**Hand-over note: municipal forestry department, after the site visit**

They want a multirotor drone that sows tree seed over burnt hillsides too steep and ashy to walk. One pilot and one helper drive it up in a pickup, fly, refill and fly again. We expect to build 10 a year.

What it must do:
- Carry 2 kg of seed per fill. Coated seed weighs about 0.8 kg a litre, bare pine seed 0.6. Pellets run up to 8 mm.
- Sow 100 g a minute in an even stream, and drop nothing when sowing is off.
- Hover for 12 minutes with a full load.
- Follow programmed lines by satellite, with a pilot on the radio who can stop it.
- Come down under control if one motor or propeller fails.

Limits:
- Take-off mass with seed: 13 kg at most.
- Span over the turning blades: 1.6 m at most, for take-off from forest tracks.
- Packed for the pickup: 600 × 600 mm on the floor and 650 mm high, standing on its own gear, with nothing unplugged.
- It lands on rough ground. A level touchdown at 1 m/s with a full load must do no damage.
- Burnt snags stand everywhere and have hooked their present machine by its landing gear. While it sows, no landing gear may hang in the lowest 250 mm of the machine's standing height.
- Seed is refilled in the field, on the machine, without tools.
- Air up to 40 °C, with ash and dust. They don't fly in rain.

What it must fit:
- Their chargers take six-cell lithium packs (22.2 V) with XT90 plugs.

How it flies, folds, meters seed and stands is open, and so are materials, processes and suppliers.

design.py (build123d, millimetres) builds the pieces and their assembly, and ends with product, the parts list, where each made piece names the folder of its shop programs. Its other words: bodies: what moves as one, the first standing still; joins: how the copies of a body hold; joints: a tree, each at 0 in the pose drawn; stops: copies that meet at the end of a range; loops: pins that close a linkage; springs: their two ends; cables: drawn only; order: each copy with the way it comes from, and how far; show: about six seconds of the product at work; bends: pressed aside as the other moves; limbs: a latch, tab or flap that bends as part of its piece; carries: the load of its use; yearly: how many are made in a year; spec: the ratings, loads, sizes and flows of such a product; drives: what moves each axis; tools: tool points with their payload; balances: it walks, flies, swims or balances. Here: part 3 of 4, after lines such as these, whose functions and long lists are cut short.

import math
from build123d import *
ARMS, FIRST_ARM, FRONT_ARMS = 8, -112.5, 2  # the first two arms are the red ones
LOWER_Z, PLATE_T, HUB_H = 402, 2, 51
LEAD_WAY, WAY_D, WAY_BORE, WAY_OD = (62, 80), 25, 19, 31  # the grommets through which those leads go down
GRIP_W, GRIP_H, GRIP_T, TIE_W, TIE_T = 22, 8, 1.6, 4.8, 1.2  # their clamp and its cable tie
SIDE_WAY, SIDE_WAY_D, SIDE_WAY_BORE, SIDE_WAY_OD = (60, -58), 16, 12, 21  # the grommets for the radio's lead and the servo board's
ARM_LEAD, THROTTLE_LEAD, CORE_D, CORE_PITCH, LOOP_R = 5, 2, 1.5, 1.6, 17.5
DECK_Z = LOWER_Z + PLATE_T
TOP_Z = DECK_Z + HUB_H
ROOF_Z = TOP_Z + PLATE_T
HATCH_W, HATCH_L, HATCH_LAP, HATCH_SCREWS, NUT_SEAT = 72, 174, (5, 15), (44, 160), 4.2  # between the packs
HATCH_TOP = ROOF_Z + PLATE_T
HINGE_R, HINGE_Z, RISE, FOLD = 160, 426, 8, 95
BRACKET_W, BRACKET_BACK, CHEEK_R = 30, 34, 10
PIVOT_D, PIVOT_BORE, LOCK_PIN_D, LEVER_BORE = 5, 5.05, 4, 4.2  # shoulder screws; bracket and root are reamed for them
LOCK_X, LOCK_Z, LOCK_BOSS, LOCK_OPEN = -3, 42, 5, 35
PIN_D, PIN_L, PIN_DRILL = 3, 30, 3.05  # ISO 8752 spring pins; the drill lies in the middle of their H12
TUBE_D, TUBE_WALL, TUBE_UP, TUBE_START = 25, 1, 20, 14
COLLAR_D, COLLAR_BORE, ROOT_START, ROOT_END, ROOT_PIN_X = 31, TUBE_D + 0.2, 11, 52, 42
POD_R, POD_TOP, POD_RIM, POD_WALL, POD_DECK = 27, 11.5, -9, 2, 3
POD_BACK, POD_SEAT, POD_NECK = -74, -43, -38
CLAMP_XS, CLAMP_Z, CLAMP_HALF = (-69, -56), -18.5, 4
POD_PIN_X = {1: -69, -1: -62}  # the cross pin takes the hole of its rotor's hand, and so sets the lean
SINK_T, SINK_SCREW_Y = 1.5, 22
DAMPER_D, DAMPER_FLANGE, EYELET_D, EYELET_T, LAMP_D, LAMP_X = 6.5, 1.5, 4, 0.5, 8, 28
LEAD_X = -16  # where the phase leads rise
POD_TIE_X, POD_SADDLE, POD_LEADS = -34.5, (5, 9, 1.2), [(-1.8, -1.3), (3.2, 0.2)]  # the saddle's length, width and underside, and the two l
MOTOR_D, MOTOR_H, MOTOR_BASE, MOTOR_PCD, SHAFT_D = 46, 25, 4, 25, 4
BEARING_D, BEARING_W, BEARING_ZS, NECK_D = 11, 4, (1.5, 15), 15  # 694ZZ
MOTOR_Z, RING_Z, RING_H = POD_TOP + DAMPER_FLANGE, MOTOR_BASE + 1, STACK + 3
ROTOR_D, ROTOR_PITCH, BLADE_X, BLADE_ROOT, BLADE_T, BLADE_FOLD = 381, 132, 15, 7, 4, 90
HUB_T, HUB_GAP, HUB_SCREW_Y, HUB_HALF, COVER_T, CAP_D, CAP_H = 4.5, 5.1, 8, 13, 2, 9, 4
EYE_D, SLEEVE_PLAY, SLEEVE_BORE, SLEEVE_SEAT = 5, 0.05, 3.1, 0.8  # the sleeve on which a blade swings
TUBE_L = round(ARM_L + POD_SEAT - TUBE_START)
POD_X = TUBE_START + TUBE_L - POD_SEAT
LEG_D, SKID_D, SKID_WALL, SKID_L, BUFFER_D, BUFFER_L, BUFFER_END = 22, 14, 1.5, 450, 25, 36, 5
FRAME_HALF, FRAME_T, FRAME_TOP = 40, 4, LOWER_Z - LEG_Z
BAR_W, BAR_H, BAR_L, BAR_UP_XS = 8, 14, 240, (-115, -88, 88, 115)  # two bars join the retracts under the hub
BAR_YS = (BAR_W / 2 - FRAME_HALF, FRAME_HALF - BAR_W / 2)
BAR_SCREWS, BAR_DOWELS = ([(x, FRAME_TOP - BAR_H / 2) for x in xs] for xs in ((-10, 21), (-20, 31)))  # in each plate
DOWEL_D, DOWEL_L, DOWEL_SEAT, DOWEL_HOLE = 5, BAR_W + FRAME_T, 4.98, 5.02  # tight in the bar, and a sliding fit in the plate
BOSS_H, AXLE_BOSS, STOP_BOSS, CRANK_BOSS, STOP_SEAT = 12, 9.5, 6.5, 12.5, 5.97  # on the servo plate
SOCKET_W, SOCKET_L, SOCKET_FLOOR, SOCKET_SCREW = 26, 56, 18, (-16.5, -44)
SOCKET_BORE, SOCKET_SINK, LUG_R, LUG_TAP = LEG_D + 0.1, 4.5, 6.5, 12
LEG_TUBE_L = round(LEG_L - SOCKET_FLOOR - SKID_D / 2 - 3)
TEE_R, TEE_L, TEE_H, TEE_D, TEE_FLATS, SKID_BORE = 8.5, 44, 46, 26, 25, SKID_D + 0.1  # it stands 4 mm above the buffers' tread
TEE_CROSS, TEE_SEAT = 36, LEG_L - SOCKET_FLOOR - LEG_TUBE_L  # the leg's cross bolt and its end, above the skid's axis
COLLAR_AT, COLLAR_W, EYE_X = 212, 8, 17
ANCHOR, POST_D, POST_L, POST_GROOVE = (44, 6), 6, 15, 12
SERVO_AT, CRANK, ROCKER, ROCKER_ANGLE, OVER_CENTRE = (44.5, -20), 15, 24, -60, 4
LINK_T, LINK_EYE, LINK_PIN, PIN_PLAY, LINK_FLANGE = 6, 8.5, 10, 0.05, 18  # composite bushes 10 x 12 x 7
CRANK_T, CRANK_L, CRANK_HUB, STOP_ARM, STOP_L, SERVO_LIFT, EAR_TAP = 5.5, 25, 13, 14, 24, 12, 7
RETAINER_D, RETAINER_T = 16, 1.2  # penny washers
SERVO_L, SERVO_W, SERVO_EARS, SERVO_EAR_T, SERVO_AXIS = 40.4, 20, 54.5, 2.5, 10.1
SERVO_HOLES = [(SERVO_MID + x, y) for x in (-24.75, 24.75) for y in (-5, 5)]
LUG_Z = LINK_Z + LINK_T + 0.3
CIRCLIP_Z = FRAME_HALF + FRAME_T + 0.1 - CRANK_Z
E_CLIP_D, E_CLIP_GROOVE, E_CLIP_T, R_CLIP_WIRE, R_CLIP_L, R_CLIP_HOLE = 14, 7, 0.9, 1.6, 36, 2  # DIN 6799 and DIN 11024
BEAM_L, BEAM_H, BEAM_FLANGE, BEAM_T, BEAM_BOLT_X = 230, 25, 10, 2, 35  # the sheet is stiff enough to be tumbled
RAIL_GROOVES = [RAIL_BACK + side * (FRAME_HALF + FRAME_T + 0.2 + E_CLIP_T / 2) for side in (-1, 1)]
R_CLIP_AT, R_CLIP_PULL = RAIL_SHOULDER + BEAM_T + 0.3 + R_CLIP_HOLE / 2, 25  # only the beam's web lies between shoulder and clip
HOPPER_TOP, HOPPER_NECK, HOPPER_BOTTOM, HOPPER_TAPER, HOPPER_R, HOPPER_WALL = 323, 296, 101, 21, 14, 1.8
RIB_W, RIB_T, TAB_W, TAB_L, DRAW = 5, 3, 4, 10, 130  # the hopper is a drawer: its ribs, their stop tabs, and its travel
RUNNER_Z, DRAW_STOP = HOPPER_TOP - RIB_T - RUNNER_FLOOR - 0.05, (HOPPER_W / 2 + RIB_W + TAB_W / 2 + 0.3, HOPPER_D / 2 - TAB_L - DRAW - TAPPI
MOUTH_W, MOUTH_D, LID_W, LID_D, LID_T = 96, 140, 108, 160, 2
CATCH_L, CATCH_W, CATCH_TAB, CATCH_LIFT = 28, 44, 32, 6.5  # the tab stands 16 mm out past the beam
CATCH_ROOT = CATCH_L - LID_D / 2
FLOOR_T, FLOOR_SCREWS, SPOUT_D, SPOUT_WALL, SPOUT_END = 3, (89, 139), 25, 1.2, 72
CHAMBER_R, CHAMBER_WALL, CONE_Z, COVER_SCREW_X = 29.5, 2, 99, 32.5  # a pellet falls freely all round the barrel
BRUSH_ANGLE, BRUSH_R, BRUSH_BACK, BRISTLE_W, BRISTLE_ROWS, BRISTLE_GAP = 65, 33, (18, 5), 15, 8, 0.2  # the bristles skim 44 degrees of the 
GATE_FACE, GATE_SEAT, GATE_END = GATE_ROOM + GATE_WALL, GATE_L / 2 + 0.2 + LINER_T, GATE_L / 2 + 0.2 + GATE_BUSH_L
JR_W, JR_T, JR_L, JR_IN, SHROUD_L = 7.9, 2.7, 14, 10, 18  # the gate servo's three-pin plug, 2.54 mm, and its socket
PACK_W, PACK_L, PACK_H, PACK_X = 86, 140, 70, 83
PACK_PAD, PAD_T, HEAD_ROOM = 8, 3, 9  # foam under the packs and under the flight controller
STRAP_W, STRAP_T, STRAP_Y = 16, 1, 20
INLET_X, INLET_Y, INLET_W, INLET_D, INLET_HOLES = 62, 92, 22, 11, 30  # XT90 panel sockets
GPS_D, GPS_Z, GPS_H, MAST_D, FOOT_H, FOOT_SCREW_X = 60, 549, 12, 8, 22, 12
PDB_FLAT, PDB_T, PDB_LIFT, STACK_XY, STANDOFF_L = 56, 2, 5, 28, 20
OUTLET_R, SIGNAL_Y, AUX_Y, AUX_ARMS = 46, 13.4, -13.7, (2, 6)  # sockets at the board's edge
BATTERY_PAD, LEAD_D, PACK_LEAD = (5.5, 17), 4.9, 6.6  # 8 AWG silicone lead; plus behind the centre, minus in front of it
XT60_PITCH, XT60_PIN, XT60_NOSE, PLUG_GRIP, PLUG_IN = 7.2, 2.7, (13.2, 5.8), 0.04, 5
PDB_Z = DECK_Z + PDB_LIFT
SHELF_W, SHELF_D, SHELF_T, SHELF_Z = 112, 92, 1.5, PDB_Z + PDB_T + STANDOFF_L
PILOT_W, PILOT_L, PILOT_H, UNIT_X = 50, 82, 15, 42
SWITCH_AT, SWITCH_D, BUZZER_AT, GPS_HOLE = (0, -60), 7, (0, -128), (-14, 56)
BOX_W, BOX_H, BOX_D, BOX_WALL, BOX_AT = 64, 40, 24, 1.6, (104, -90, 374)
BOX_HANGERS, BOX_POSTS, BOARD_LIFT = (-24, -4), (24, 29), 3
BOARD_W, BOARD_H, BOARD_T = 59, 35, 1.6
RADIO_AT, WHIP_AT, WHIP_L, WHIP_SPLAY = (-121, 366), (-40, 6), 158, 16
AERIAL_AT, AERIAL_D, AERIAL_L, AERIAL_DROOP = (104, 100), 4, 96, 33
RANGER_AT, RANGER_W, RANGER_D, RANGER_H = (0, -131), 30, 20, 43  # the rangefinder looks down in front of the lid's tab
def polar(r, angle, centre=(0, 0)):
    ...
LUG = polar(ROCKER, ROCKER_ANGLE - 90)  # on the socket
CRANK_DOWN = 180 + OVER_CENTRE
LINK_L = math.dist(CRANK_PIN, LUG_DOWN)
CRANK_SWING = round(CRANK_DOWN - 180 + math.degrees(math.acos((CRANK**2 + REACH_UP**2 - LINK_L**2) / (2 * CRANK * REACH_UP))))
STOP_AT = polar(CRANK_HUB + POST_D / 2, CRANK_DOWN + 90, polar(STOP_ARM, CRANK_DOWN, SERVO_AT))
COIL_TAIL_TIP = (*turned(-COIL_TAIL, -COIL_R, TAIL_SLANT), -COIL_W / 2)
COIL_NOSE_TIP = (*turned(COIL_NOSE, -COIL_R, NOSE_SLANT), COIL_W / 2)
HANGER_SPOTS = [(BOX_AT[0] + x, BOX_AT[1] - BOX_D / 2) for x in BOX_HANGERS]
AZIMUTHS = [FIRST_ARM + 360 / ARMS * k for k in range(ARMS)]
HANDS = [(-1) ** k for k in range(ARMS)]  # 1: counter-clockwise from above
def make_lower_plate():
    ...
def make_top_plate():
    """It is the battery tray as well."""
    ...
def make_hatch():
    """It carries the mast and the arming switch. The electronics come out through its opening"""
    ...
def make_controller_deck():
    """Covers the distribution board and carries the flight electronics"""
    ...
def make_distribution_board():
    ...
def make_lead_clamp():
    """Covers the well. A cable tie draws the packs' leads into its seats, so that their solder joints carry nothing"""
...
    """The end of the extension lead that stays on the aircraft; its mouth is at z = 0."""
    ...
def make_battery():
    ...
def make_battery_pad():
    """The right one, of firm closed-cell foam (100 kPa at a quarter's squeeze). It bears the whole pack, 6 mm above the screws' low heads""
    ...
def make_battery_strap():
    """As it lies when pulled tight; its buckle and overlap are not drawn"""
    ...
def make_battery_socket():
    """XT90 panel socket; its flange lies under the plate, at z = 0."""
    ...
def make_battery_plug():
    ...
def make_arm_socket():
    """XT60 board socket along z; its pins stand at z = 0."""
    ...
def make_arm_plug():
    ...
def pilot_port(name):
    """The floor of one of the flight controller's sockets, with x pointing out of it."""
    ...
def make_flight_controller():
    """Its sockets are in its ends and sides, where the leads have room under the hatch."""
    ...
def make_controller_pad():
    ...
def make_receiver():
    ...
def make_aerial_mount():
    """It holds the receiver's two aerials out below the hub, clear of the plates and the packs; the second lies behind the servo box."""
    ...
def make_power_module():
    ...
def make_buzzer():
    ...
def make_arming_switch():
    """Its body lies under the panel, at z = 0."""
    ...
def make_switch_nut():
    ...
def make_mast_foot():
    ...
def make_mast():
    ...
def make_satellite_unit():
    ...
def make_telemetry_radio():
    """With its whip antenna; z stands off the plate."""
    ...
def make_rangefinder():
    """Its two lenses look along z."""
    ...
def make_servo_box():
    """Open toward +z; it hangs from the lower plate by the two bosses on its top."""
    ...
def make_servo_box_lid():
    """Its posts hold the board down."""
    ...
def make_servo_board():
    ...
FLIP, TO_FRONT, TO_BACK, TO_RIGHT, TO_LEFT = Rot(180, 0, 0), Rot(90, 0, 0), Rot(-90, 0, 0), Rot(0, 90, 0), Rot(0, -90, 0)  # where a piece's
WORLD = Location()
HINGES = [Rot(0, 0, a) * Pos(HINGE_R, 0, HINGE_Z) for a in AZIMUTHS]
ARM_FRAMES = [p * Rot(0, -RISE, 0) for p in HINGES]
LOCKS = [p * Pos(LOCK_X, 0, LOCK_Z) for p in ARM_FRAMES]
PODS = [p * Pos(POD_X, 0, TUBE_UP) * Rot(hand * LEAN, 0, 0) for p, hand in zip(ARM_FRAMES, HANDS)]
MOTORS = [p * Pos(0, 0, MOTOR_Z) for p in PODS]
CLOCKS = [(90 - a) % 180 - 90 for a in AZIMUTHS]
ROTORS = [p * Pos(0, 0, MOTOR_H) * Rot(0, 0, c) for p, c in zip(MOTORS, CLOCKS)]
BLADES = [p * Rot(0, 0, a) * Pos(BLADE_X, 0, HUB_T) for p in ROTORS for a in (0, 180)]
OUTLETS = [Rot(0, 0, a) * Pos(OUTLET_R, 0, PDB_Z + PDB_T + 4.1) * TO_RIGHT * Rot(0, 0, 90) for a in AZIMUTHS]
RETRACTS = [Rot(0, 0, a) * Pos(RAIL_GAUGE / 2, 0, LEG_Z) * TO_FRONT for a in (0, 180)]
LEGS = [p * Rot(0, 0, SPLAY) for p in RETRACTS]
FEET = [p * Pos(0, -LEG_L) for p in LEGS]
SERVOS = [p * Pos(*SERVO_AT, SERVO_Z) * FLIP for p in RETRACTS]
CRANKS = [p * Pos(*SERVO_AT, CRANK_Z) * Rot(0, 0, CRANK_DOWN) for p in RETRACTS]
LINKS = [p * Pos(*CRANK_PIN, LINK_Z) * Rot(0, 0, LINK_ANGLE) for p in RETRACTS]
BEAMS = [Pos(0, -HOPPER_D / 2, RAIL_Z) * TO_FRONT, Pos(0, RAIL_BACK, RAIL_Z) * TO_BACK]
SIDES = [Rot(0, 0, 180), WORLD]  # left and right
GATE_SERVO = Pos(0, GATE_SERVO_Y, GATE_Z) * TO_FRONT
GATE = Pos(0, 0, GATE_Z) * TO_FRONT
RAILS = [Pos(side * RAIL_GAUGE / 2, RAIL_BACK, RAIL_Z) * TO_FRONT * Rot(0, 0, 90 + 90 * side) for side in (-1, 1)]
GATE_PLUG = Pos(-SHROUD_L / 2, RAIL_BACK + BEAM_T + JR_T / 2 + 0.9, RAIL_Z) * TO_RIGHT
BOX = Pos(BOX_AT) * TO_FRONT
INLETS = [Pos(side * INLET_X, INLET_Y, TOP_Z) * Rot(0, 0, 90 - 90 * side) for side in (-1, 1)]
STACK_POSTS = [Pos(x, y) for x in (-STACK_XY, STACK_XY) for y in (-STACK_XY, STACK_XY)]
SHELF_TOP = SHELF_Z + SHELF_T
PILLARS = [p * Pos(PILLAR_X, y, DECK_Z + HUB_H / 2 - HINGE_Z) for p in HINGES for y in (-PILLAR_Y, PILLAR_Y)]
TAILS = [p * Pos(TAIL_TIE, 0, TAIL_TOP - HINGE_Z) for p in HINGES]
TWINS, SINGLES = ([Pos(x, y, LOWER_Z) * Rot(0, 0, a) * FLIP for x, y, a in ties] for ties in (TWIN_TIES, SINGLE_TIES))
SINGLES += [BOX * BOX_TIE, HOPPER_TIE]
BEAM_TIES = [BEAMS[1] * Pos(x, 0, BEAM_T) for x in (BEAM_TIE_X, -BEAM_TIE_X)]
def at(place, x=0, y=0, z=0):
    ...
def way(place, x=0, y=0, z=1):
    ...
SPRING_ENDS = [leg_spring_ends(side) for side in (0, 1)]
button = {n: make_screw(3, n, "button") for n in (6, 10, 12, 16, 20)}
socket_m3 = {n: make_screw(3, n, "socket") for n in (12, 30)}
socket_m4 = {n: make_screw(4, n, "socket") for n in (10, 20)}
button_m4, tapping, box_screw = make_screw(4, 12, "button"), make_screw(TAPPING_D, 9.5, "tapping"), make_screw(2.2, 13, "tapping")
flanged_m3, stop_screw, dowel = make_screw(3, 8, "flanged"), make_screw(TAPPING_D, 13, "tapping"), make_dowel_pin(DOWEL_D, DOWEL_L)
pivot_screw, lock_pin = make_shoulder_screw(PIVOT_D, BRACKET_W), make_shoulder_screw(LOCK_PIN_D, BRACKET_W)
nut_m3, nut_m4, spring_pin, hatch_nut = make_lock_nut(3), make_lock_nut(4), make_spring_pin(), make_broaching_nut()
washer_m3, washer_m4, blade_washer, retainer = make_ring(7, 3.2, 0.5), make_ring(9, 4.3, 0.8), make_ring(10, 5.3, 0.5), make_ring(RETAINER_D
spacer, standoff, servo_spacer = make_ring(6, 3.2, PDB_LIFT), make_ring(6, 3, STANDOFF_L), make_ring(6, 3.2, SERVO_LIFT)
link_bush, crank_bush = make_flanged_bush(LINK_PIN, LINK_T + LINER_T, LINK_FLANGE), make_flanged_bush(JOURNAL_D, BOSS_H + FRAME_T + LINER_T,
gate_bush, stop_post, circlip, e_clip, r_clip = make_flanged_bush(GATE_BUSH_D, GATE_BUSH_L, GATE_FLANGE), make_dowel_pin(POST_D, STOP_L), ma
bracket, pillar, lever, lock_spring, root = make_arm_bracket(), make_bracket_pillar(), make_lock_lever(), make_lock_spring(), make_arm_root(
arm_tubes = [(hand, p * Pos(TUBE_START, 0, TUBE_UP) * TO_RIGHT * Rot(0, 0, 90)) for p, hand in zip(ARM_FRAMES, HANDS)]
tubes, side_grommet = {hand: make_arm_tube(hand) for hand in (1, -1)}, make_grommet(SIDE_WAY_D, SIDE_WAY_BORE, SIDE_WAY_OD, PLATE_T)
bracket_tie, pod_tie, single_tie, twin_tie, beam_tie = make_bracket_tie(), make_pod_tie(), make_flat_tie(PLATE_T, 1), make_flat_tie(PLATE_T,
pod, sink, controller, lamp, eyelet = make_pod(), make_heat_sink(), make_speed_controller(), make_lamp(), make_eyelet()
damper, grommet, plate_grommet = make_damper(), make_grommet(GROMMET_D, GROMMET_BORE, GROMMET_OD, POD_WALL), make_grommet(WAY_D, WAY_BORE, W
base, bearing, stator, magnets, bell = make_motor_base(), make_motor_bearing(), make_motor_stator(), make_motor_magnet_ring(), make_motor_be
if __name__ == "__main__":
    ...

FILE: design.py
    hub, cover, sleeve, blades = make_blade_hub(), make_hub_cover(), make_blade_sleeve(), {hand: make_blade(hand) for hand in (1, -1)}
    servo_plate, side_plate, bar = make_servo_plate(), make_retract_plate(), make_mount_bar()
    shaft, bush, leg_socket = make_cross_shaft(), make_pivot_bush(), make_leg_socket()
    crank, link, post, leg_spring, collar = make_crank(), make_link(), make_spring_post(), make_leg_spring(), make_spring_collar()
    leg_tube, skid, tee, buffer = make_leg_tube(), make_skid(), make_skid_tee(), make_skid_buffer()
    servo, output, rail, runner, brush = make_servo_case(), make_servo_output(), make_payload_rail(), make_hopper_runner(), make_gate_brush()
    pack, pad, strap, inlet, pack_plug = make_battery(), make_battery_pad(), make_battery_strap(), make_battery_socket(), make_battery_plug()
    outlet, arm_plug = make_arm_socket(), make_arm_plug()
    faces = [WORLD, Rot(0, 180, 0)]  # the two faces of a unit
    plate_out = FRAME_HALF + FRAME_T

    assembly = Compound(children=[
        Pos(0, 0, LOWER_Z) * make_lower_plate(),  # Lower plate-1
        Pos(0, 0, TOP_Z) * make_top_plate(),  # Top plate-1
        Pos(0, 0, ROOF_Z) * make_hatch(),  # Hatch-1
        *[p * Pos(0, 0, TOP_Z) * hatch_nut for p in GridLocations(*HATCH_SCREWS, 2, 2)],  # Hatch nut
        *[p * Pos(0, 0, HATCH_TOP) * button[6] for p in GridLocations(*HATCH_SCREWS, 2, 2)],  # Hatch screw
        *[p * bracket for p in HINGES],  # Arm bracket
        *[p * pillar for p in PILLARS],  # Bracket pillar
        *[p * f * Pos(0, 0, HUB_H / 2 + PLATE_T) * flanged_m3 for f in faces for p in PILLARS],  # Bracket screw
        *[p * bracket_tie for p in TAILS],  # Bracket tie
        *[p * TO_FRONT * Pos(0, 0, -BRACKET_W / 2) * pivot_screw for p in HINGES],  # Arm pivot screw
        *[p * TO_BACK * Pos(0, 0, BRACKET_W / 2) * washer_m4 for p in HINGES],  # Arm pivot washer
        *[p * TO_BACK * Pos(0, 0, BRACKET_W / 2 + 0.8) * nut_m4 for p in HINGES],  # Arm pivot nut
        *[p * lever for p in LOCKS],  # Lock lever
        *[p * TO_FRONT * lock_spring for p in LOCKS],  # Lock spring
        *[p * TO_FRONT * Pos(0, 0, -BRACKET_W / 2) * lock_pin for p in LOCKS],  # Lock pin
        *[p * TO_BACK * Pos(0, 0, BRACKET_W / 2) * washer_m3 for p in LOCKS],  # Lock pin washer
        *[p * TO_BACK * Pos(0, 0, BRACKET_W / 2 + 0.5) * nut_m3 for p in LOCKS],  # Lock pin nut
        *[p * root for p in ARM_FRAMES[:FRONT_ARMS]],  # Front arm root
        *[p * root for p in ARM_FRAMES[FRONT_ARMS:]],  # Arm root
        *[p * Pos(ROOT_PIN_X, PIN_L / 2, TUBE_UP) * TO_FRONT * spring_pin for p in ARM_FRAMES],  # Root pin
        *[p * tubes[1] for hand, p in arm_tubes if hand > 0],  # Arm tube CCW
        *[p * tubes[-1] for hand, p in arm_tubes if hand < 0],  # Arm tube CW
        *[p * pod for p in PODS[:FRONT_ARMS]],  # Front pod
        *[p * pod for p in PODS[FRONT_ARMS:]],  # Pod
        *[p * Pos(POD_X + POD_PIN_X[hand], PIN_L / 2, TUBE_UP) * TO_FRONT * spring_pin for p, hand in zip(ARM_FRAMES, HANDS)],  # Pod pin
        *[p * Pos(x, -CLAMP_HALF, CLAMP_Z) * TO_FRONT * socket_m3[12] for p in PODS for x in CLAMP_XS],  # Pod screw
        *[p * Pos(x, CLAMP_HALF, CLAMP_Z) * TO_BACK * nut_m3 for p in PODS for x in CLAMP_XS],  # Pod nut
        *[p * Pos(0, 0, POD_RIM) * FLIP * sink for p in PODS],  # Heat sink
        *[p * Pos(0, y, POD_RIM - SINK_T) * FLIP * tapping for p in PODS for y in (-SINK_SCREW_Y, SINK_SCREW_Y)],  # Heat sink screw
        *[p * Pos(0, 0, POD_RIM) * controller for p in PODS],  # Speed controller
        *[p * Pos(LAMP_X, 0, 0) * TO_RIGHT * lamp for p in PODS],  # Lamp
        *[p * Pos(*polar(MOTOR_PCD / 2, a), POD_TOP - POD_DECK / 2) * damper for p in PODS for a in range(45, 360, 90)],  # Damper
        *[p * Pos(*polar(MOTOR_PCD / 2, a), POD_TOP - POD_DECK - DAMPER_FLANGE) * eyelet for p in PODS for a in range(45, 360, 90)],  # Damper eyelet
        *[p * Pos(POD_SEAT, 0, 0) * TO_LEFT * grommet for p in PODS],  # Lead grommet
        *[p * Pos(POD_TIE_X, 0) * pod_tie for p in PODS],  # Pod tie
        *[p * Pos(*polar(MOTOR_PCD / 2, a), POD_TOP - POD_DECK - DAMPER_FLANGE - EYELET_T) * FLIP * button[10] for p in PODS for a in range(45, 360, 90)],  # Motor screw
        *[p * base for p in MOTORS],  # Motor base
        *[p * Pos(0, 0, z) * bearing for p in MOTORS for z in BEARING_ZS],  # Motor bearing
        *[p * stator for p in MOTORS],  # Motor stator
        *[p * Pos(0, 0, -MOTOR_H) * magnets for p in ROTORS],  # Motor magnet ring
        *[p * Pos(0, 0, -MOTOR_H) * bell for p in ROTORS],  # Motor bell
        *[p * hub for p in ROTORS],  # Blade hub
        *[p * Pos(0, 0, HUB_T + HUB_GAP) * cover for p in ROTORS[:FRONT_ARMS]],  # Front hub cover
        *[p * Pos(0, 0, HUB_T + HUB_GAP) * cover for p in ROTORS[FRONT_ARMS:]],  # Hub cover
        *[p * Pos(0, y, HUB_T + HUB_GAP + COVER_T) * button[16] for p in ROTORS for y in (-HUB_SCREW_Y, HUB_SCREW_Y)],  # Hub screw
        *[p * Pos(0, 0, HUB_GAP + COVER_T) * button[12] for p in BLADES],  # Blade screw
        *[p * Pos(0, 0, -SLEEVE_SEAT) * sleeve for p in BLADES],  # Blade sleeve
        *[p * blade_washer for p in BLADES],  # Blade washer
        *[p * Pos(0, 0, 0.5 + BLADE_T) * blade_washer for p in BLADES],  # Wave washer
        *[p * Pos(0, 0, 0.5 + BLADE_T / 2) * blades[1] for k, p in enumerate(BLADES) if HANDS[k // 2] > 0],  # Blade CCW
        *[p * Pos(0, 0, 0.5 + BLADE_T / 2) * blades[-1] for k, p in enumerate(BLADES) if HANDS[k // 2] < 0],  # Blade CW
        *[p * Pos(0, 0, FRAME_HALF) * servo_plate for p in RETRACTS],  # Servo plate
        *[p * Pos(0, 0, -plate_out) * side_plate for p in RETRACTS],  # Retract plate
        *[Pos(0, y, LOWER_Z - BAR_H / 2) * TO_FRONT * bar for y in BAR_YS],  # Mount bar
        *[p * Pos(spot) * f * Pos(0, 0, plate_out) * button_m4 for p in RETRACTS for f in faces for spot in BAR_SCREWS],  # Side plate screw
        *[p * Pos(spot) * f * Pos(0, 0, plate_out - DOWEL_L) * dowel for p in RETRACTS for f in faces for spot in BAR_DOWELS],  # Side plate dowel
        *[Pos(x, y, DECK_Z) * button[10] for y in BAR_YS for x in BAR_UP_XS],  # Mount bar screw
        *[p * shaft for p in RETRACTS],  # Cross shaft
        *[p * faces[1] * Pos(0, 0, plate_out) * retainer for p in RETRACTS],  # Axle washer
        *[p * f * Pos(0, 0, plate_out + lift) * button_m4 for p in RETRACTS for f, lift in zip(faces, (0, RETAINER_T))],  # Axle screw
        *[p * servo for p in SERVOS],  # Leg servo
        *[p * Rot(0, 0, -CRANK_DOWN) * output for p in SERVOS],  # Leg servo output
        *[p * Pos(hole) * FLIP * button[20] for p in SERVOS for hole in SERVO_HOLES],  # Leg servo screw
        *[p * Pos(*hole, SERVO_EAR_T) * servo_spacer for p in SERVOS for hole in SERVO_HOLES],  # Leg servo spacer
        *[p * crank for p in CRANKS],  # Crank
        *[p * Pos(*SERVO_AT, FRAME_HALF - BOSS_H) * FLIP * crank_bush for p in RETRACTS],  # Crank bush
        *[p * Pos(0, 0, CIRCLIP_Z) * circlip for p in CRANKS],  # Crank circlip
        *[p * link for p in LINKS],  # Link
        *[p * eye * link_bush for p in LINKS for eye in (Pos(0, 0, LINK_T), Pos(LINK_L, 0) * FLIP)],  # Link bush
        *[p * Pos(*LUG, LUG_Z) * retainer for p in LEGS],  # Lug washer
        *[p * Pos(*LUG, LUG_Z + RETAINER_T) * button_m4 for p in LEGS],  # Lug screw

        *[p * Pos(*STOP_AT, plate_out - STOP_L) * stop_post for p in RETRACTS],  # Stop post
        *[p * Pos(*ANCHOR, -FRAME_HALF) * post for p in RETRACTS],  # Spring post
        *[p * Pos(*ANCHOR, -plate_out) * FLIP * button[10] for p in RETRACTS],  # Post screw
        *[p * leg_socket for p in LEGS],  # Leg socket
        *[p * f * Pos(0, 0, SOCKET_W / 2) * bush for p in LEGS for f in faces],  # Pivot bush
        *[p * Pos(*SOCKET_SCREW, SOCKET_W / 2 - SOCKET_SINK) * socket_m4[20] for p in LEGS],  # Socket screw
        *[p * Pos(0, -SOCKET_FLOOR) * TO_FRONT * leg_tube for p in LEGS],  # Leg tube
        *[p * Pos(0, -COLLAR_AT) * collar for p in LEGS],  # Spring collar
        *[p * Pos(-LEG_D / 2 - 5.5, -COLLAR_AT, CLAMP_HALF) * socket_m3[12] for p in LEGS],  # Collar screw
        *[p * Pos(-LEG_D / 2 - 5.5, -COLLAR_AT, -CLAMP_HALF) * FLIP * nut_m3 for p in LEGS],  # Collar nut
        *[Location(Plane(a, z_dir=b - a)) * leg_spring for a, b in SPRING_ENDS],  # Leg spring
        *[p * tee for p in FEET],  # Skid tee
        *[p * Pos(TEE_FLATS / 2, TEE_CROSS) * TO_RIGHT * socket_m3[30] for p in FEET],  # Tee cross bolt
        *[p * Pos(-TEE_FLATS / 2, TEE_CROSS) * TO_LEFT * nut_m3 for p in FEET],  # Tee nut
        *[p * Pos(0, 0, -SKID_L / 2) * skid for p in FEET],  # Skid
        *[p * f * Pos(0, 0, -SKID_L / 2 - BUFFER_END) * buffer for p in FEET for f in faces],  # Skid buffer
        *[p * rail for p in RAILS],  # Payload rail
        *[p * Pos(0, 0, z - E_CLIP_T / 2) * e_clip for p in RAILS for z in RAIL_GROOVES],  # Rail clip
        *[p * runner for p in SIDES],  # Hopper runner
        *[Pos(side * DRAW_STOP[0], DRAW_STOP[1], RUNNER_Z) * FLIP * stop_screw for side in (-1, 1)],  # Runner stop screw
        BEAMS[1] * make_rear_beam(),  # Rear beam-1
        *[p * FLIP * Pos(0, 0, BEAM_T) * socket_m4[10] for p in RAILS],  # Rail screw
        *[p * Pos(0, 0, R_CLIP_AT) * r_clip for p in RAILS],  # Release clip
        BEAMS[0] * make_hopper_beam(),  # Hopper beam-1
        *[BEAMS[0] * Pos(x, 0, BEAM_T) * socket_m4[10] for x in (-BEAM_BOLT_X, BEAM_BOLT_X)],  # Beam bolt
        *[BEAMS[0] * Pos(x, 0, -HOPPER_WALL) * FLIP * nut_m4 for x in (-BEAM_BOLT_X, BEAM_BOLT_X)],  # Beam nut
        WORLD * make_hopper(),  # Hopper-1
        Pos(0, 0, HOPPER_TOP + 0.05) * make_hopper_lid(),  # Hopper lid-1
        WORLD * make_hopper_floor(),  # Hopper floor-1
        *[p * Pos(0, 0, HOPPER_BOTTOM - FLOOR_T) * FLIP * tapping for p in GridLocations(*FLOOR_SCREWS, 2, 2)],  # Floor screw
        GATE_SERVO * servo,  # Gate servo-1
        GATE_SERVO * output,  # Gate servo output-1
        *[GATE_SERVO * Pos(hole) * FLIP * tapping for hole in SERVO_HOLES],  # Gate servo screw
        GATE * make_gate_barrel(),  # Gate barrel-1
        *[GATE * f * Pos(0, 0, -GATE_SEAT) * gate_bush for f in faces],  # Gate bush
        *[GATE * Rot(0, 0, side * BRUSH_ANGLE) * brush for side in (-1, 1)],  # Gate brush
        GATE * Pos(0, 0, GATE_FACE) * make_gate_cover(),  # Gate cover-1
        *[GATE * Pos(x, 0, GATE_FACE + CHAMBER_WALL) * tapping for x in (-COVER_SCREW_X, COVER_SCREW_X)],  # Gate cover screw
        GATE_PLUG * make_gate_socket(),  # Gate socket-1
        GATE_PLUG * Pos(0, 0, JR_IN - JR_L) * make_gate_plug(),  # Gate plug-1
        Pos(0, 0, PDB_Z) * make_distribution_board(),  # Distribution board-1
        *[p * outlet for p in OUTLETS],  # Arm socket
        *[p * Pos(0, 0, 8) * arm_plug for p in OUTLETS],  # Arm plug
        *[p * Pos(0, 0, DECK_Z) * spacer for p in STACK_POSTS],  # Board spacer
        *[p * Pos(0, 0, PDB_Z + PDB_T) * standoff for p in STACK_POSTS],  # Deck standoff
        Pos(0, 0, LOWER_Z) * FLIP * make_lead_clamp(),  # Lead clamp-1
        Pos(0, 0, LOWER_Z - GRIP_T - 0.5) * FLIP * make_lead_tie(),  # Lead tie-1
        *[Pos(side * LEAD_WAY[0], LEAD_WAY[1], DECK_Z) * plate_grommet for side in (-1, 1)],  # Plate grommet
        *[Pos(side * SIDE_WAY[0], SIDE_WAY[1], DECK_Z) * side_grommet for side in (-1, 1)],  # Side grommet
        *[p * twin_tie for p in TWINS],  # Twin lead tie
        *[p * single_tie for p in SINGLES],  # Servo lead tie
        *[p * beam_tie for p in BEAM_TIES],  # Beam tie
        *[p * Pos(0, 0, LOWER_Z - GRIP_T) * FLIP * button[16] for p in STACK_POSTS],  # Board screw
        *[p * Pos(0, 0, SHELF_TOP) * button[10] for p in STACK_POSTS],  # Deck screw
        Pos(0, 0, SHELF_Z) * make_controller_deck(),  # Controller deck-1
        Pos(0, 0, SHELF_TOP) * make_controller_pad(),  # Controller pad-1
        Pos(0, 0, SHELF_TOP + PAD_T) * make_flight_controller(),  # Flight controller-1
        Pos(UNIT_X, 0, SHELF_TOP) * make_receiver(),  # Receiver-1
        Pos(*AERIAL_AT, DECK_Z) * make_aerial_mount(),  # Aerial mount-1
        Pos(-UNIT_X, 0, SHELF_TOP) * make_power_module(),  # Power module-1
        Pos(*BUZZER_AT, DECK_Z) * make_buzzer(),  # Buzzer-1
        Pos(*SWITCH_AT, ROOF_Z) * make_arming_switch(),  # Arming switch-1
        Pos(*SWITCH_AT, HATCH_TOP) * make_switch_nut(),  # Switch nut-1
        Pos(RADIO_AT[0], -plate_out, RADIO_AT[1]) * TO_FRONT * make_telemetry_radio(),  # Telemetry radio-1
        Pos(*RANGER_AT, LOWER_Z) * FLIP * make_rangefinder(),  # Rangefinder-1
        Pos(0, 0, HATCH_TOP) * make_mast_foot(),  # Mast foot-1
        *[Pos(x, 0, ROOF_Z) * FLIP * tapping for x in (-FOOT_SCREW_X, FOOT_SCREW_X)],  # Mast screw
        Pos(0, 0, HATCH_TOP + 3) * make_mast(),  # Mast-1
        Pos(0, 0, GPS_Z) * make_satellite_unit(),  # Satellite unit-1
        BOX * make_servo_box(),  # Servo box-1
        BOX * Pos(0, 0, BOX_WALL + BOARD_LIFT) * make_servo_board(),  # Servo board-1
        BOX * Pos(0, 0, BOX_D - BOX_WALL) * make_servo_box_lid(),  # Servo box lid-1
        *[BOX * p * FLIP * box_screw for p in GridLocations(*BOX_POSTS, 2, 2)],  # Box screw
        *[Pos(*spot, DECK_Z) * tapping for spot in HANGER_SPOTS],  # Box hanger screw
        *[p * inlet for p in INLETS],  # Battery socket
        *[p * Pos(x, 0, PLATE_T) * button[6] for p in INLETS for x in (-INLET_HOLES / 2, INLET_HOLES / 2)],  # Battery socket screw
        *[p * Pos(0, 0, 4) * pack_plug for p in INLETS],  # Battery plug
        *[p * Pos(PACK_X, 0, ROOF_Z) * pad for p in SIDES],  # Battery pad
        Pos(-PACK_X, 0, ROOF_Z + PACK_PAD) * pack,  # Dark battery-1
        Pos(PACK_X, 0, ROOF_Z + PACK_PAD) * pack,  # Blue battery-1
        *[Pos(x, y, TOP_Z) * strap for x in (-PACK_X, PACK_X) for y in (-STRAP_Y, STRAP_Y)],  # Battery strap
    ])


# ---- The product ----

def made(name, material, finish, **more):
    return {name: {"folder": name.lower().removeprefix("front ").replace(" ", "_"), "material": material, "finish": finish, **more}}


def unit(name, finish, material, grams, **more):
    return {"bought": name, "finish": finish, "material": material, "grams": grams, **more}


def carbon_tube(d, length, wall=TUBE_WALL):
    """Its supplier cuts it to length. A cross hole is drilled at assembly, through the fitting's own."""
    grams = 1.55e-3 * math.pi * (d - wall) * wall * length
    return unit(f"roll-wrapped carbon fibre tube {d} x {d - 2 * wall:g}, {length} long", "#17181b plastic", "carbon fibre", round(grams))


def shoulder_screw(d, pitch, grams):
    thread = {"male": True, "d": d - 1, "pitch": pitch, "from": [0, 0, (1 - d) / 2], "to": [0, 0, -d - 3]}
    return unit(f"shoulder screw {d} x {BRACKET_W}, M{d - 1}, 12.9", "blackened steel", "alloy steel 12.9", grams, threads=[thread])


def tapped(spots, z0, z1):
    return [{"male": False, "d": 3, "pitch": 0.5, "from": [x, y, z0], "to": [x, y, z1]} for x, y in spots]


def copies(name, k, count=1):
    """The copies of a piece that belong to unit k, where each unit has that many."""
    return [f"{name}-{k * count + n + 1}" for n in range(count)]


def one(name, k):
    return f"{name}-{k + 1}"


def coloured(name, k):
    return one(f"Front {name.lower()}", k) if k < FRONT_ARMS else one(name, k - FRONT_ARMS)


def handed(name, k, count=1):
    return copies(f"{name} CCW" if HANDS[k] > 0 else f"{name} CW", k // 2, count)


GLASS_EPOXY, CARBON, NYLON, BLACK, RED = "G10 laminate", "phenolic laminate", "PA12", "black plastic", "#c4141c plastic"
MOTOR = "brushless outrunner motor 4114, 400 KV, 500 W, shaft 4"
LEG_SERVO = "hobby servo standard 60 g, digital, 180 deg, 2 N m, with overload protection and 7 mm hexagon shaft"
GATE_SERVO_UNIT = "hobby servo standard 55 g, metal gears, turns on and on, 1 N m, with 7 mm hexagon shaft"
PACK = "lithium polymer pack 6S 22.2 V 12 Ah 15C, with balance lead"
RETAINER = unit("large or penny washer M4, 16 x 1.2, zinc steel", "zinc steel", "mild steel", 1.76)
LINED = "mild steel strip with sintered bronze and PTFE lining"
SWITCH = "arming push switch with lamp, 5 V, M7 bush and nut"
SPRING_PIN = unit("slotted spring pin ISO 8752 3 x 30, heavy duty, stainless", "stainless steel", "stainless spring steel", 1)
SMALL_TIE = unit("cable tie 2.5 x 100, nylon, 80 N", BLACK, "nylon", 0.3, flexible=True)
STANDARD = {
    "ISO7380 M3x6": ["Battery socket screw", "Hatch screw"], "ISO7380 M3x10": ["Motor screw", "Mount bar screw", "Post screw", "Deck screw"],
    "ISO7380 M3x12": ["Blade screw"], "ISO7380 M3x16": ["Hub screw", "Board screw"], "ISO7380 M4x12": ["Axle screw", "Lug screw", "Side plate screw"],
    "ISO7380 M3x20": ["Leg servo screw"], "ISO4762 M3x12": ["Pod screw", "Collar screw"], "ISO4762 M3x30": ["Tee cross bolt"],
    "ISO4762 M4x10": ["Beam bolt", "Rail screw"], "ISO4762 M4x20": ["Socket screw"], "TAPPING 2.9x13": ["Runner stop screw"],
    "TAPPING 2.9x9.5": ["Heat sink screw", "Floor screw", "Gate servo screw", "Mast screw", "Box hanger screw", "Gate cover screw"], "TAPPING 2.2x13": ["Box screw"],
    "ISO10511 M3": ["Pod nut", "Collar nut", "Tee nut", "Lock pin nut"], "ISO10511 M4": ["Arm pivot nut", "Beam nut"],
    "ISO7089 M3": ["Lock pin washer"], "ISO7089 M4": ["Arm pivot washer"], "DIN6799 7": ["Rail clip"],
}
pieces = {
    **{k: v for n in ("Lower plate", "Top plate") for k, v in made(n, GLASS_EPOXY, "#17181b plastic").items()},
    **{k: v for n in ("Hatch", "Controller deck", "Retract plate", "Mast") for k, v in made(n, CARBON, "#17181b plastic").items()},
    **{k: v for n in ("Arm bracket", "Arm root", "Pod", "Spring collar", "Hopper", "Hopper runner", "Hopper lid", "Hopper floor", "Gate barrel", "Gate cover", "Lead clamp", "Mast foot") for k, v in made(n, NYLON, BLACK).items()},
    **{k: v for n in ("Lock lever", "Front arm root", "Front pod") for k, v in made(n, NYLON, RED).items()},
    **{k: v for n in ("Servo box", "Servo box lid") for k, v in made(n, NYLON, "#d5d8e2 plastic").items()},
    **{k: v for n in ("Heat sink", "Bracket pillar", "Skid tee", "Payload rail", "Spring post") for k, v in made(n, "aluminium 6061-T6", "black anodised").items()},
    **{k: v for n in ("Blade hub", "Hub cover", "Link") for k, v in made(n, "aluminium 6061-T6", "black anodised").items()},
    **made("Front hub cover", "aluminium 6061-T6", "red anodised"),
    **{k: v for n in ("Mount bar", "Servo plate", "Leg socket", "Crank", "Cross shaft") for k, v in made(n, "aluminium 7075-T6", "black anodised").items()},
    **{k: v for n in ("Hopper beam", "Rear beam") for k, v in made(n, "aluminium 5052-H32", "black anodised").items()},
    **made("Blade sleeve", "stainless steel 303", "stainless steel"),
    **made("Pivot bush", "acetal (POM)", BLACK),
    **made("Lock spring", "stainless spring steel 301", "stainless steel"),
    **made("Leg spring", "stainless steel 304", "stainless steel"),
    **made("Battery pad", "foam", "black foam"),
    **made("Controller pad", "foam", "black foam"),
    **made("Distribution board", "FR4", "black plastic"),
    **made("Servo board", "FR4", "green plastic"),
    **{name: {"bought": standard, **({"finish": "blackened steel"} if standard.startswith(("ISO7380", "ISO4762", "TAPPING")) else {})} for standard, names in STANDARD.items() for name in names},
    "Arm tube CCW": carbon_tube(TUBE_D, TUBE_L),
    "Arm tube CW": carbon_tube(TUBE_D, TUBE_L),
    "Leg tube": carbon_tube(LEG_D, LEG_TUBE_L),
    "Skid": carbon_tube(SKID_D, SKID_L, SKID_WALL),
    "Bracket screw": unit("flanged button head screw ISO 7380-2 M3 x 8, 10.9", "blackened steel", "alloy steel 10.9", 0.7, threads=[{"male": True, "d": 3, "pitch": 0.5, "from": [0, 0, 0], "to": [0, 0, -8]}]),
    "Side plate dowel": unit("hardened dowel pin 5 m6 x 12, steel, ISO 8734", "ground steel", "hardened steel, 60 HRC", 1.85),
    "Blade washer": unit("ptfe washer M5, 5.3 x 10 x 0.5", "white plastic", "PTFE", 0.06),
    "Wave washer": unit("light wave washer 5.3 x 10, strip 0.2, free height 1, 30 N at 0.6", "stainless steel", "stainless spring steel", 0.09),
    "Arm pivot screw": shoulder_screw(PIVOT_D, 0.7, 7.1),
    "Lock pin": shoulder_screw(LOCK_PIN_D, 0.5, 4.1),
    "Root pin": SPRING_PIN,
    "Pod pin": SPRING_PIN,
    "Lug washer": RETAINER,
    "Axle washer": RETAINER,
    "Link bush": unit("flanged composite bush 10 x 12 x 7, flange 18", "tin-plated steel", LINED, 2.87),
    "Crank bush": unit("flanged composite bush 16 x 18 x 17, flange 24", "tin-plated steel", LINED, 8.29),
    "Crank circlip": unit("shaft circlip DIN 471 16 x 1, groove 15.2 x 1.1", "blackened spring steel", "spring steel", 0.76, flexible=True),
    "Gate bush": unit("flanged plain bush 12 x 14 x 9, flange 20, plastic", "dark grey plastic", "filled pa6 with solid lubricant", 0.77),
    "Gate brush": unit("lath brush, back 18 x 5, eight rows of soft nylon bristles trimmed hollow, cut to 46", BLACK, "nylon", 7, flexible=True),
    "Release clip": unit("R-clip 1.6 mm, for 6 to 8 mm pin, DIN11024, stainless A2", "stainless steel", "spring steel", 1.34, flexible=True),
    "Board spacer": unit("aluminium round spacer M3 x 5, plain, outside 6", "plain aluminium", "aluminium", 0.3),
    "Leg servo spacer": unit("aluminium round spacer M3 x 12, plain, outside 6", "plain aluminium", "aluminium", 0.65),
    "Hatch nut": unit("broaching nut M3, knurled, for laminate", "stainless steel", "stainless steel", 0.3, threads=tapped([(0, 0)], 1.5, -1.5)),
    "Deck standoff": unit("aluminium round spacer M3 x 20, threaded, outside 6", "red anodised", "aluminium", 1.2, threads=tapped([(0, 0)], 0, STANDOFF_L)),
    "Stop post": unit("hardened dowel pin 6 m6 x 24, steel, ISO 8734", "ground steel", "hardened steel, 60 HRC", 5.33),
    "Motor base": unit(MOTOR, "black anodised", "aluminium 7075", 13, threads=tapped([polar(MOTOR_PCD / 2, a) for a in range(45, 360, 90)], 0, MOTOR_BASE)),
    "Motor bearing": unit(MOTOR, "steel", "bearing steel", 1.7),
    "Motor stator": unit(MOTOR, "copper", "copper on silicon steel", 100),
    "Motor magnet ring": unit(MOTOR, "chrome", "steel and neodymium", 29),
    "Motor bell": unit(MOTOR, "black anodised", "aluminium and steel", 12.6, threads=tapped([(0, -HUB_SCREW_Y), (0, HUB_SCREW_Y)], MOTOR_H, MOTOR_H - 5.5)),
    "Blade CCW": unit("folding propeller blade 15 x 5.2 in, 5 mm eye, counter-clockwise", "#202124 plastic", "carbon-filled nylon", 13),
    "Blade CW": unit("folding propeller blade 15 x 5.2 in, 5 mm eye, clockwise", "#202124 plastic", "carbon-filled nylon", 13),
    "Speed controller": unit("brushless speed controller 40 A, 6S, with plug-in leads and lamp output", "#1d4a2c plastic", "circuit board", 20),
    "Lamp": unit("LED navigation lamp 8 mm, 5 V 0.2 W", "#7a1016 plastic", "polycarbonate", 1),
    "Damper": unit("rubber damping grommet 9 x 4, 7 high, for a 3 mm panel", "black rubber", "rubber", 0.3),  # its eyelet squeezes it to 6
    "Damper eyelet": unit("flanged brass eyelet 4 x 3.1 x 6, flange 8", "brass", "brass", 0.4),
    "Lead grommet": unit("rubber grommet for a 12 mm hole, 12 x 8, 2 mm panel", "black rubber", "rubber", 0.95, flexible=True),
    "Plate grommet": unit("rubber grommet for a 25 mm hole, 25 x 19, 2 mm panel", "black rubber", "rubber", 2.99, flexible=True),
    "Side grommet": unit("rubber grommet for a 16 mm hole, 16 x 12, 2 mm panel", "black rubber", "rubber", 1.44, flexible=True),
    **{name: SMALL_TIE for name in ("Bracket tie", "Pod tie", "Twin lead tie", "Servo lead tie", "Beam tie")},
    "Lead tie": unit("cable tie 4.8 x 200, nylon, 220 N", BLACK, "nylon", 1, flexible=True),
    "Skid buffer": unit("rubber end cap for 14 mm tube, 25 x 36", "black rubber", "rubber", 13),
    "Leg servo": unit(LEG_SERVO, BLACK, "pa6, glass-filled", 58),
    "Leg servo output": unit(LEG_SERVO, "steel", "steel", 4),
    "Gate servo": unit(GATE_SERVO_UNIT, BLACK, "pa6, glass-filled", 53),
    "Gate servo output": unit(GATE_SERVO_UNIT, "steel", "steel", 4),
    "Gate plug": unit("servo plug, three pins at 2.54 mm, keyed", BLACK, "nylon and brass", 0.5),
    "Gate socket": unit("servo extension socket, three pins at 2.54 mm, keyed and locking", BLACK, "nylon and brass", 0.8),
    "Dark battery": unit(PACK, "#1c2433 plastic", "lithium polymer", 1600),
    "Blue battery": unit(PACK, "#1b2c96 plastic", "lithium polymer", 1600),
    "Battery strap": unit("hook-and-loop battery strap 16 x 400", "black fabric", "fabric", 4, flexible=True),
    "Battery socket": unit("XT90 panel socket, 90 A", "yellow plastic", "nylon and brass", 9, threads=tapped([(-INLET_HOLES / 2, 0), (INLET_HOLES / 2, 0)], 0, -4)),
    "Battery plug": unit("XT90-S anti-spark plug, 90 A", "yellow plastic", "nylon and brass", 9),
    "Arm socket": unit("XT60 board socket, angled, 30 A", BLACK, "nylon and brass", 3.5),
    "Arm plug": unit("XT60 plug, 30 A", BLACK, "nylon and brass", 3.5),
    "Flight controller": unit("flight controller with gyroscopes, accelerometers and barometer, 14 outputs, 5 V 2 W", "dark grey plastic", "ABS and circuit board", 40),
    "Receiver": unit("radio control receiver 2.4 GHz, 5 V, with two coaxial aerials", BLACK, "ABS and circuit board", 15),
    "Aerial mount": unit("V mount with two 4 mm tubes, for a receiver's aerials", BLACK, "nylon", 4),
    "Power module": unit("power module 6S to 5.2 V 3 A, with voltage sensing", BLACK, "circuit board", 20),
    "Buzzer": unit("piezo buzzer 22 mm, 5 V", BLACK, "ABS", 4),
    "Arming switch": unit(SWITCH, BLACK, "ABS and brass", 3, threads=[{"male": True, "d": SWITCH_D, "pitch": 0.75, "from": [0, 0, 0], "to": [0, 0, 5]}]),
    "Switch nut": unit(SWITCH, "chrome", "brass", 0.7, threads=[{"male": False, "d": SWITCH_D, "pitch": 0.75, "from": [0, 0, 0], "to": [0, 0, 1.8]}]),
    "Satellite unit": unit("satellite receiver with compass, 60 mm, 5 V", "white plastic", "ABS and circuit board", 35),
    "Telemetry radio": unit("telemetry radio 433 MHz, 5 V, with whip antenna", BLACK, "ABS and circuit board", 35),
    "Rangefinder": unit("laser rangefinder 100 m, sealed, 5 V 0.5 W", BLACK, "ABS and circuit board", 20),
}

bodies, joins, joints, stops, loops, springs, drives, cables = {"frame": []}, [], [], [], [], [], [], []


def hinge(name, on, moves, place, axis, **more):
    joints.append({"name": name, "type": "hinge", "on": on, "moves": moves, "at": at(place), "axis": way(place, *axis), **more})


def folded_rotor(k):
    """The hub stands across the arm and both blades lie back along it."""
    return {f"rotor {k + 1}": HANDS[k] * (90 - CLOCKS[k]), f"blade {k + 1}a": BLADE_FOLD - 5, f"blade {k + 1}b": 5 - BLADE_FOLD}


for k in range(ARMS):
    arm, lock, rotor = f"arm {k + 1}", f"lock {k + 1}", f"rotor {k + 1}"
    root_k, pod_k, lever_k, bracket_k, tube_k = coloured("Arm root", k), coloured("Pod", k), one("Lock lever", k), one("Arm bracket", k), handed("Arm tube", k)[0]
    bodies[arm] = [root_k, pod_k, tube_k, *[c for n, count in (("Pod tie", 1), ("Root pin", 1), ("Pod pin", 1), ("Pod screw", 2), ("Pod nut", 2), ("Heat sink", 1), ("Heat sink screw", 2), ("Speed controller", 1), ("Lamp", 1),
                                                       ("Damper", 4), ("Damper eyelet", 4), ("Lead grommet", 1), ("Motor screw", 4), ("Motor base", 1), ("Motor bearing", 2), ("Motor stator", 1)) for c in copies(n, k, count)]]
    bodies[lock] = [lever_k]
    bodies[rotor] = [one("Motor bell", k), one("Motor magnet ring", k), one("Blade hub", k), coloured("Hub cover", k), *[c for n in ("Hub screw", "Blade screw", "Blade sleeve", "Blade washer", "Wave washer") for c in copies(n, k, 2)]]
    hinge(lock, "frame", lock, LOCKS[k], (0, -1, 0), range=[0, LOCK_OPEN])
    hinge(arm, "frame", arm, ARM_FRAMES[k], (0, 1, 0), range=[0, FOLD], after={**folded_rotor(k), lock: LOCK_OPEN}, holds_by=[lever_k, root_k])
    hinge(rotor, arm, rotor, MOTORS[k], (0, 0, HANDS[k]))  # each bearing is one piece on the arm, though its inner ring turns with the bell
    for n, name in enumerate(handed("Blade", k, 2)):
        blade = f"blade {k + 1}{'ab'[n]}"
        bodies[blade] = [name]
        hinge(blade, rotor, blade, BLADES[2 * k + n], (0, 0, 1), range=[-BLADE_FOLD, BLADE_FOLD], holds_by=[one("Wave washer", 2 * k + n), name])
    stops += [{"joint": arm, "at": a, "between": [root_k, bracket_k]} for a in (0, FOLD)] + [{"joint": lock, "at": a, "between": [lever_k, c]} for a, c in ((0, root_k), (LOCK_OPEN, bracket_k))]
    springs.append({"copy": one("Lock spring", k), "from": ["frame", at(LOCKS[k] * TO_FRONT, *COIL_TAIL_TIP)], "to": [lock, at(LOCKS[k] * TO_FRONT, *COIL_NOSE_TIP)]})
    drives.append({"joint": rotor, "by": [one("Motor stator", k), one("Motor magnet ring", k)], "rated": 0.35, "peak": 0.55, "speed": 8880 * 6})
    joins += [[tube_k, root_k, "glue"], [tube_k, pod_k, "clamp"], [one("Lamp", k), pod_k, "glue"], [one("Arm socket", k), "Distribution board-1", "solder"]]
    joins += [[one("Root pin", k), root_k, "press"], [one("Pod pin", k), pod_k, "press"]]  # the pins are 3.3 across when free, and are drawn as they sit
    joins += [[c, bracket_k, "press"] for c in copies("Bracket pillar", k, 2)] + [[one("Bracket tie", k), bracket_k, "tie"], [one("Pod tie", k), pod_k, "tie"]]
    joins.append([one("Speed controller", k), one("Heat sink", k), "glue"])  # by insulating thermal tape
    joins.append([one("Arm plug", k), one("Arm socket", k), "press"])  # XT plugs hold by their sprung contacts, and pull off by hand

for k, side in enumerate(("right", "left")):
    leg, crank_k, link_k = f"{side} leg", f"{side} crank", f"{side} link"
    bodies[leg] = [c for n, count in (("Leg socket", 1), ("Pivot bush", 2), ("Socket screw", 1), ("Lug screw", 1), ("Lug washer", 1), ("Leg tube", 1), ("Spring collar", 1), ("Collar screw", 1), ("Collar nut", 1),
                                      ("Skid tee", 1), ("Tee cross bolt", 1), ("Tee nut", 1), ("Skid", 1), ("Skid buffer", 2)) for c in copies(n, k, count)]
    bodies[crank_k] = [one("Leg servo output", k), one("Crank", k), one("Crank circlip", k)]
    bodies[link_k] = [one("Link", k), *copies("Link bush", k, 2)]
    hinge(crank_k, "frame", crank_k, CRANKS[k], (0, 0, -1), range=[0, CRANK_SWING])
    hinge(link_k, crank_k, link_k, LINKS[k], (0, 0, 1))  # link and leg have no range of their own: the crank swings the leg through 70 degrees
    hinge(leg, "frame", leg, LEGS[k], (0, 0, 1))
    loops.append({"between": [link_k, leg], "at": at(LINKS[k], LINK_L), "axis": way(LINKS[k])})
    stops.append({"joint": crank_k, "at": 0, "between": [one("Crank", k), one("Stop post", k)]})
    springs.append({"copy": one("Leg spring", k), "from": [leg, list(SPRING_ENDS[k][0])], "to": ["frame", list(SPRING_ENDS[k][1])]})
    drives.append({"joint": crank_k, "by": [one("Leg servo", k), one("Leg servo output", k)], "rated": 0.7, "peak": 2, "speed": 45})
    joins += [[one("Leg tube", k), one(n, k), "clamp"] for n in ("Leg socket", "Spring collar")] + [[c, one("Leg socket", k), "press"] for c in copies("Pivot bush", k, 2)]
    joins += [[one(n, k), one("Skid tee", k), "glue"] for n in ("Leg tube", "Skid")] + [[c, one("Skid", k), "press"] for c in copies("Skid buffer", k, 2)]
    joins += [[c, one("Mount bar", (k + n // 2) % 2), "press"] for n, c in enumerate(copies("Side plate dowel", k, 4))]
    joins += [[c, one("Link", k), "press"] for c in copies("Link bush", k, 2)] + [[one(n, k), one("Servo plate", k), "press"] for n in ("Crank bush", "Stop post")]
    joins += [[one("Battery pad", k), "Top plate-1", "glue"], [one("Battery plug", k), one("Battery socket", k), "press"]]  # self-adhesive foam, and sprung contacts
    joins += [[c, ("Dark battery-1", "Blue battery-1")[k], "tie"] for c in copies("Battery strap", k, 2)]  # through the slots of the top plate, and closed by hook and loop

# The flight electronics are stuck on with double-sided tape, and peel off
joins += [[name, on, "glue"] for name, on in (("Controller pad-1", "Controller deck-1"), ("Flight controller-1", "Controller pad-1"), ("Receiver-1", "Controller deck-1"), ("Power module-1", "Controller deck-1"),
                                              ("Buzzer-1", "Lower plate-1"), ("Aerial mount-1", "Lower plate-1"), ("Telemetry radio-1", "Retract plate-2"), ("Rangefinder-1", "Lower plate-1"), ("Gate socket-1", "Rear beam-1"))]
joins += [["Mast-1", "Mast foot-1", "glue"], ["Satellite unit-1", "Mast-1", "glue"]] + [[c, "Top plate-1", "press"] for c in copies("Hatch nut", 0, 4)]
joins += [["Gate bush-1", "Hopper floor-1", "press"], ["Gate bush-2", "Gate cover-1", "press"], ["Gate plug-1", "Gate socket-1", "press"], ["Lead tie-1", "Lead clamp-1", "tie"]]
joins += [[c, "Lower plate-1", "tie"] for c in copies("Twin lead tie", 0, 3) + copies("Servo lead tie", 0, 2)] + [[c, "Rear beam-1", "tie"] for c in copies("Beam tie", 0, 2)]
joins += [["Servo lead tie-3", "Servo box-1", "tie"], ["Servo lead tie-4", "Hopper-1", "tie"]]

bodies["hopper"] = ["Servo lead tie-4", *[c for n, count in (("Hopper", 1), ("Hopper beam", 1), ("Beam bolt", 2), ("Beam nut", 2), ("Hopper floor", 1), ("Floor screw", 4), ("Gate servo", 1), ("Gate servo screw", 4),
                                                             ("Gate bush", 2), ("Gate brush", 2), ("Gate cover", 1), ("Gate cover screw", 2)) for c in copies(n, 0, count)]]
bodies["gate"] = ["Gate servo output-1", "Gate barrel-1"]
bodies["lid"] = ["Hopper lid-1"]
CLIPS, bends = ("left clip", "right clip"), []
for k, clip in enumerate(CLIPS):
    bodies[clip] = [one("Release clip", k)]
    joints.append({"name": clip, "type": "slide", "on": "frame", "moves": clip, "at": at(RAILS[k], z=R_CLIP_AT), "axis": way(RAILS[k], -1, 0, 0), "range": [0, R_CLIP_PULL], "loose": True})
    bends.append([one("Release clip", k), one("Payload rail", k)])
joints.append({"name": "hopper", "type": "slide", "on": "frame", "moves": "hopper", "at": [0, 0, HOPPER_TOP - RIB_T], "axis": [0, -1, 0], "range": [0, DRAW],
               "after": {clip: R_CLIP_PULL for clip in CLIPS}, "holds_by": ["Release clip-1", "Hopper beam-1"]})
stops += [{"joint": "hopper", "at": 0, "between": ["Hopper beam-1", "Payload rail-1"]}, {"joint": "hopper", "at": DRAW, "between": ["Hopper-1", "Runner stop screw-1"]}]
hinge("gate", "hopper", "gate", GATE, (0, 0, 1))
drives.append({"joint": "gate", "by": ["Gate servo-1", "Gate servo output-1"], "rated": 0.33, "peak": 1, "speed": 300})
joints.append({"name": "lid", "type": "slide", "on": "hopper", "moves": "lid", "at": [0, 0, HOPPER_TOP], "axis": [0, -1, 0], "range": [0, LID_D - 5], "comes_out": True, "after": {"lid catch": CATCH_LIFT}})
stops.append({"joint": "lid", "at": 0, "between": ["Hopper lid-1", "Hopper-1"]})
limbs = [{"name": "lid catch", "of": "Hopper lid-1", "box": [[-CATCH_W / 2 - 0.4, -LID_D, -3], [CATCH_W / 2 + 0.4, CATCH_ROOT, 6]], "at": [0, CATCH_ROOT, HOPPER_TOP + LID_T / 2], "axis": [-1, 0, 0], "range": [0, CATCH_LIFT]}]

# Supply rails
#   22.2 V, 80 A in hover with a full hopper and 180 A at most: both packs, through XT90 plugs and 8 AWG leads, to the distribution board.
#   22.2 V, 22.5 A at most: a 30 A fuse, an XT60 outlet and a coaxial 14 AWG lead for each 40 A speed controller, which feeds its motor's three phases and its lamp.
#   22.2 V, 3 A, each behind a 4 A fuse: one auxiliary outlet for the power module and one for the servo board. Their latching Micro-Fit plugs fit no signal socket.
#   5.2 V, 3 A: power module to flight controller, which feeds the receiver, telemetry radio, satellite unit, rangefinder, buzzer and arming switch.
#   6.8 V, 5 A: servo board to both leg servos. 6 V, 3 A: servo board to the gate servo.
# The packs are bare hobby packs: they are balanced on the charger, and the flight controller watches their voltage and lands before they run down.
# Signals: eight throttle outputs go by a ribbon to the distribution board and by one lead down each arm; three servo outputs go to the servo board.
# The throttle and leg servo leads end in latching JST XA housings, the servo board's signal lead in a latching GH.
# The gate's lead ends in a latching Molex MicroClasp of 2 mm pitch, which fits no 6.8 V port. The gate servo keeps its own plug, at the rear beam.
# Stop: the arming switch, or the radio, takes the pulses from every drive, and a gate that stands passes no seed; pulling the packs' plugs cuts all rails.
# A coaxial, ribbon or many-cored lead is drawn as one cable, the lamp's pair too, and the small signal plugs are not drawn


def cable(d, colour, *points):
    """Each point: its body, the place it is measured from, where it lies and which way the cable runs."""
    cables.append({"d": d, "finish": f"{colour} rubber", "through": [[body, at(place, *spot), way(place, *heading)] for body, place, spot, heading in points]})


def fixed(d, colour, *points):
    cable(d, colour, *[("frame", WORLD, *point) for point in points])


def plugged(name, way_out):
    """A lead's point in one of the flight controller's sockets; it runs out of it (1) or into it (-1)."""
    port = Pos(0, 0, PILOT_Z) * pilot_port(name)
    return at(port), way(port, way_out, 0, 0)


def cores(colours, *points):
    """A flat lead. Its cores lie side by side along the y of each plug and tie, and keep their lay in between."""
    rows, lay, last = [], None, None
    for body, place, spot, heading in points:
        along, across = Vector(way(place, *heading)), Vector(way(place, *BACK))
        lay = lay - (last + along) * (lay.dot(along) / (1 + last.dot(along))) if rows else across
        lay, last = lay if place is WORLD else across * math.copysign(1, lay.dot(across)), along
        rows.append((body, Vector(at(place, *spot)), lay, along))
    for n, colour in enumerate(colours):
        shift = CORE_PITCH * (n - (len(colours) - 1) / 2)
        cable(CORE_D, colour, *[(body, WORLD, tuple(middle + lay * shift), tuple(along)) for body, middle, lay, along in rows])


def tied(place, layer=0, way_on=1, body="frame"):
    """A flat lead's point in a tie."""
    return body, place, (0, 0, CORE_D / 2 + layer * CORE_PITCH), (way_on, 0, 0)


def free(spot, heading):
    return "frame", WORLD, spot, heading


POWER_PAIR, SERVO_LEAD = ("black", "red"), ("brown", "red", "orange")
UP, DOWN, FRONT, BACK, RIGHT, LEFT = (0, 0, 1), (0, 0, -1), (0, -1, 0), (0, 1, 0), (1, 0, 0), (-1, 0, 0)

PDB_TOP, PILOT_Z, PLUG_Z = PDB_Z + PDB_T, SHELF_TOP + PAD_T, BOX_WALL + BOARD_LIFT + BOARD_T + 3

for k in range(ARMS):
    arm, hub_k, a, p = f"arm {k + 1}", Rot(0, 0, AZIMUTHS[k]), ARM_FRAMES[k], PODS[k]
    side = 1 if 45 < AZIMUTHS[k] < 90 else -1  # between their ties both leads lie in a full loop, clear of the packs' leads; a fold draws 25 of its 125 mm
    loop = [((x + polar(LOOP_R, turn)[1], side * (LOOP_R - polar(LOOP_R, turn)[0]), z + turn / 20), (*polar(1, side * turn), 0.15))
            for x, z, start in ((104, 415, 0), (97, 416, 180)) for turn in range(start, start + 181, 60)]
    loop.append(((130, 0, 438), (1, 0, 0.05)))
    cable(ARM_LEAD, "black", ("frame", hub_k, (OUTLET_R + 24, 0, PDB_TOP + 4.1), RIGHT), ("frame", TAILS[k], (0, 0, ARM_LEAD / 2), RIGHT), *[("frame", hub_k, *point) for point in loop],
          (arm, a, (4, 0, TUBE_UP - 6), RIGHT), (arm, a, (ROOT_PIN_X, 0, TUBE_UP - 6), RIGHT), (arm, p, (POD_PIN_X[-1], -1, -4.5), RIGHT),
          (arm, p, (POD_SEAT, -1, -1), RIGHT), (arm, p, (-27, -2.5, -1.5), RIGHT))
    cable(THROTTLE_LEAD, "orange", ("frame", hub_k, (PDB_FLAT - PLUG_IN, SIGNAL_Y, PDB_TOP + 3), RIGHT), ("frame", hub_k, (70, 10, 417), (1, -0.5, 0.2)),
          ("frame", TAILS[k], (0, 0, ARM_LEAD + THROTTLE_LEAD / 2), RIGHT), *[("frame", hub_k, (x, y, z + 4), heading) for (x, y, z), heading in loop],
          (arm, a, (4, 3, TUBE_UP - 2.5), RIGHT), (arm, a, (ROOT_PIN_X, 4.5, TUBE_UP - 3.5), RIGHT), (arm, p, (POD_PIN_X[-1], 3.5, -3.5), RIGHT),
          (arm, p, (POD_SEAT, 2.7, 0), RIGHT), (arm, p, (POD_TIE_X, *POD_LEADS[1]), RIGHT), (arm, p, (PLUG_IN - 27, 5, -1.5), RIGHT))
    for y, colour in ((-3.6, "red"), (0, "black"), (3.6, "blue")):
        cable(3.5, colour, (arm, p, (LEAD_X, y, POD_RIM + 4), UP), (arm, p, (LEAD_X, y, MOTOR_Z + MOTOR_BASE + 0.6), UP))
    cable(1.5, "red", (arm, p, (15.5, 0, POD_RIM + 4), UP), (arm, p, (LAMP_X - 6, 0, 1.5), RIGHT))

for side in (-1, 1):
    for pole, colour in ((1, "red"), (-1, "black")):
        x, pad = side * (INLET_X - 5 * pole), (side * BATTERY_PAD[0], pole * BATTERY_PAD[1])
        fixed(PACK_LEAD, colour, ((x, PACK_L / 2, ROOF_Z + 42), BACK), ((x, INLET_Y - 6.4, ROOF_Z + 35.6), (0, 1, -1)), ((x, INLET_Y, TOP_Z + 22), DOWN))
        sag = {1: [((37, 55, 366), (-1, -1.2, -0.45)), ((13, 26, 369), (-1, -1.2, 1.2))], -1: [((49, 51, 370), (-0.7, -1.2, -0.5)), ((30, 18, 363), (-0.7, -1.1, 0)), ((11, -9, 372), (-0.7, -1, 1.2))]}[pole]
        fixed(PACK_LEAD, colour, ((x, INLET_Y, TOP_Z - 14), DOWN), ((side * (LEAD_WAY[0] - 3.5 * pole), LEAD_WAY[1], LOWER_Z), (-0.2 * side, -0.3, -1)),
              *[((side * u, v, w), (side * du, dv, dw)) for (u, v, w), (du, dv, dw) in sag], ((*pad, LOWER_Z - GRIP_T - GRIP_H), UP), ((*pad, PDB_Z), UP))
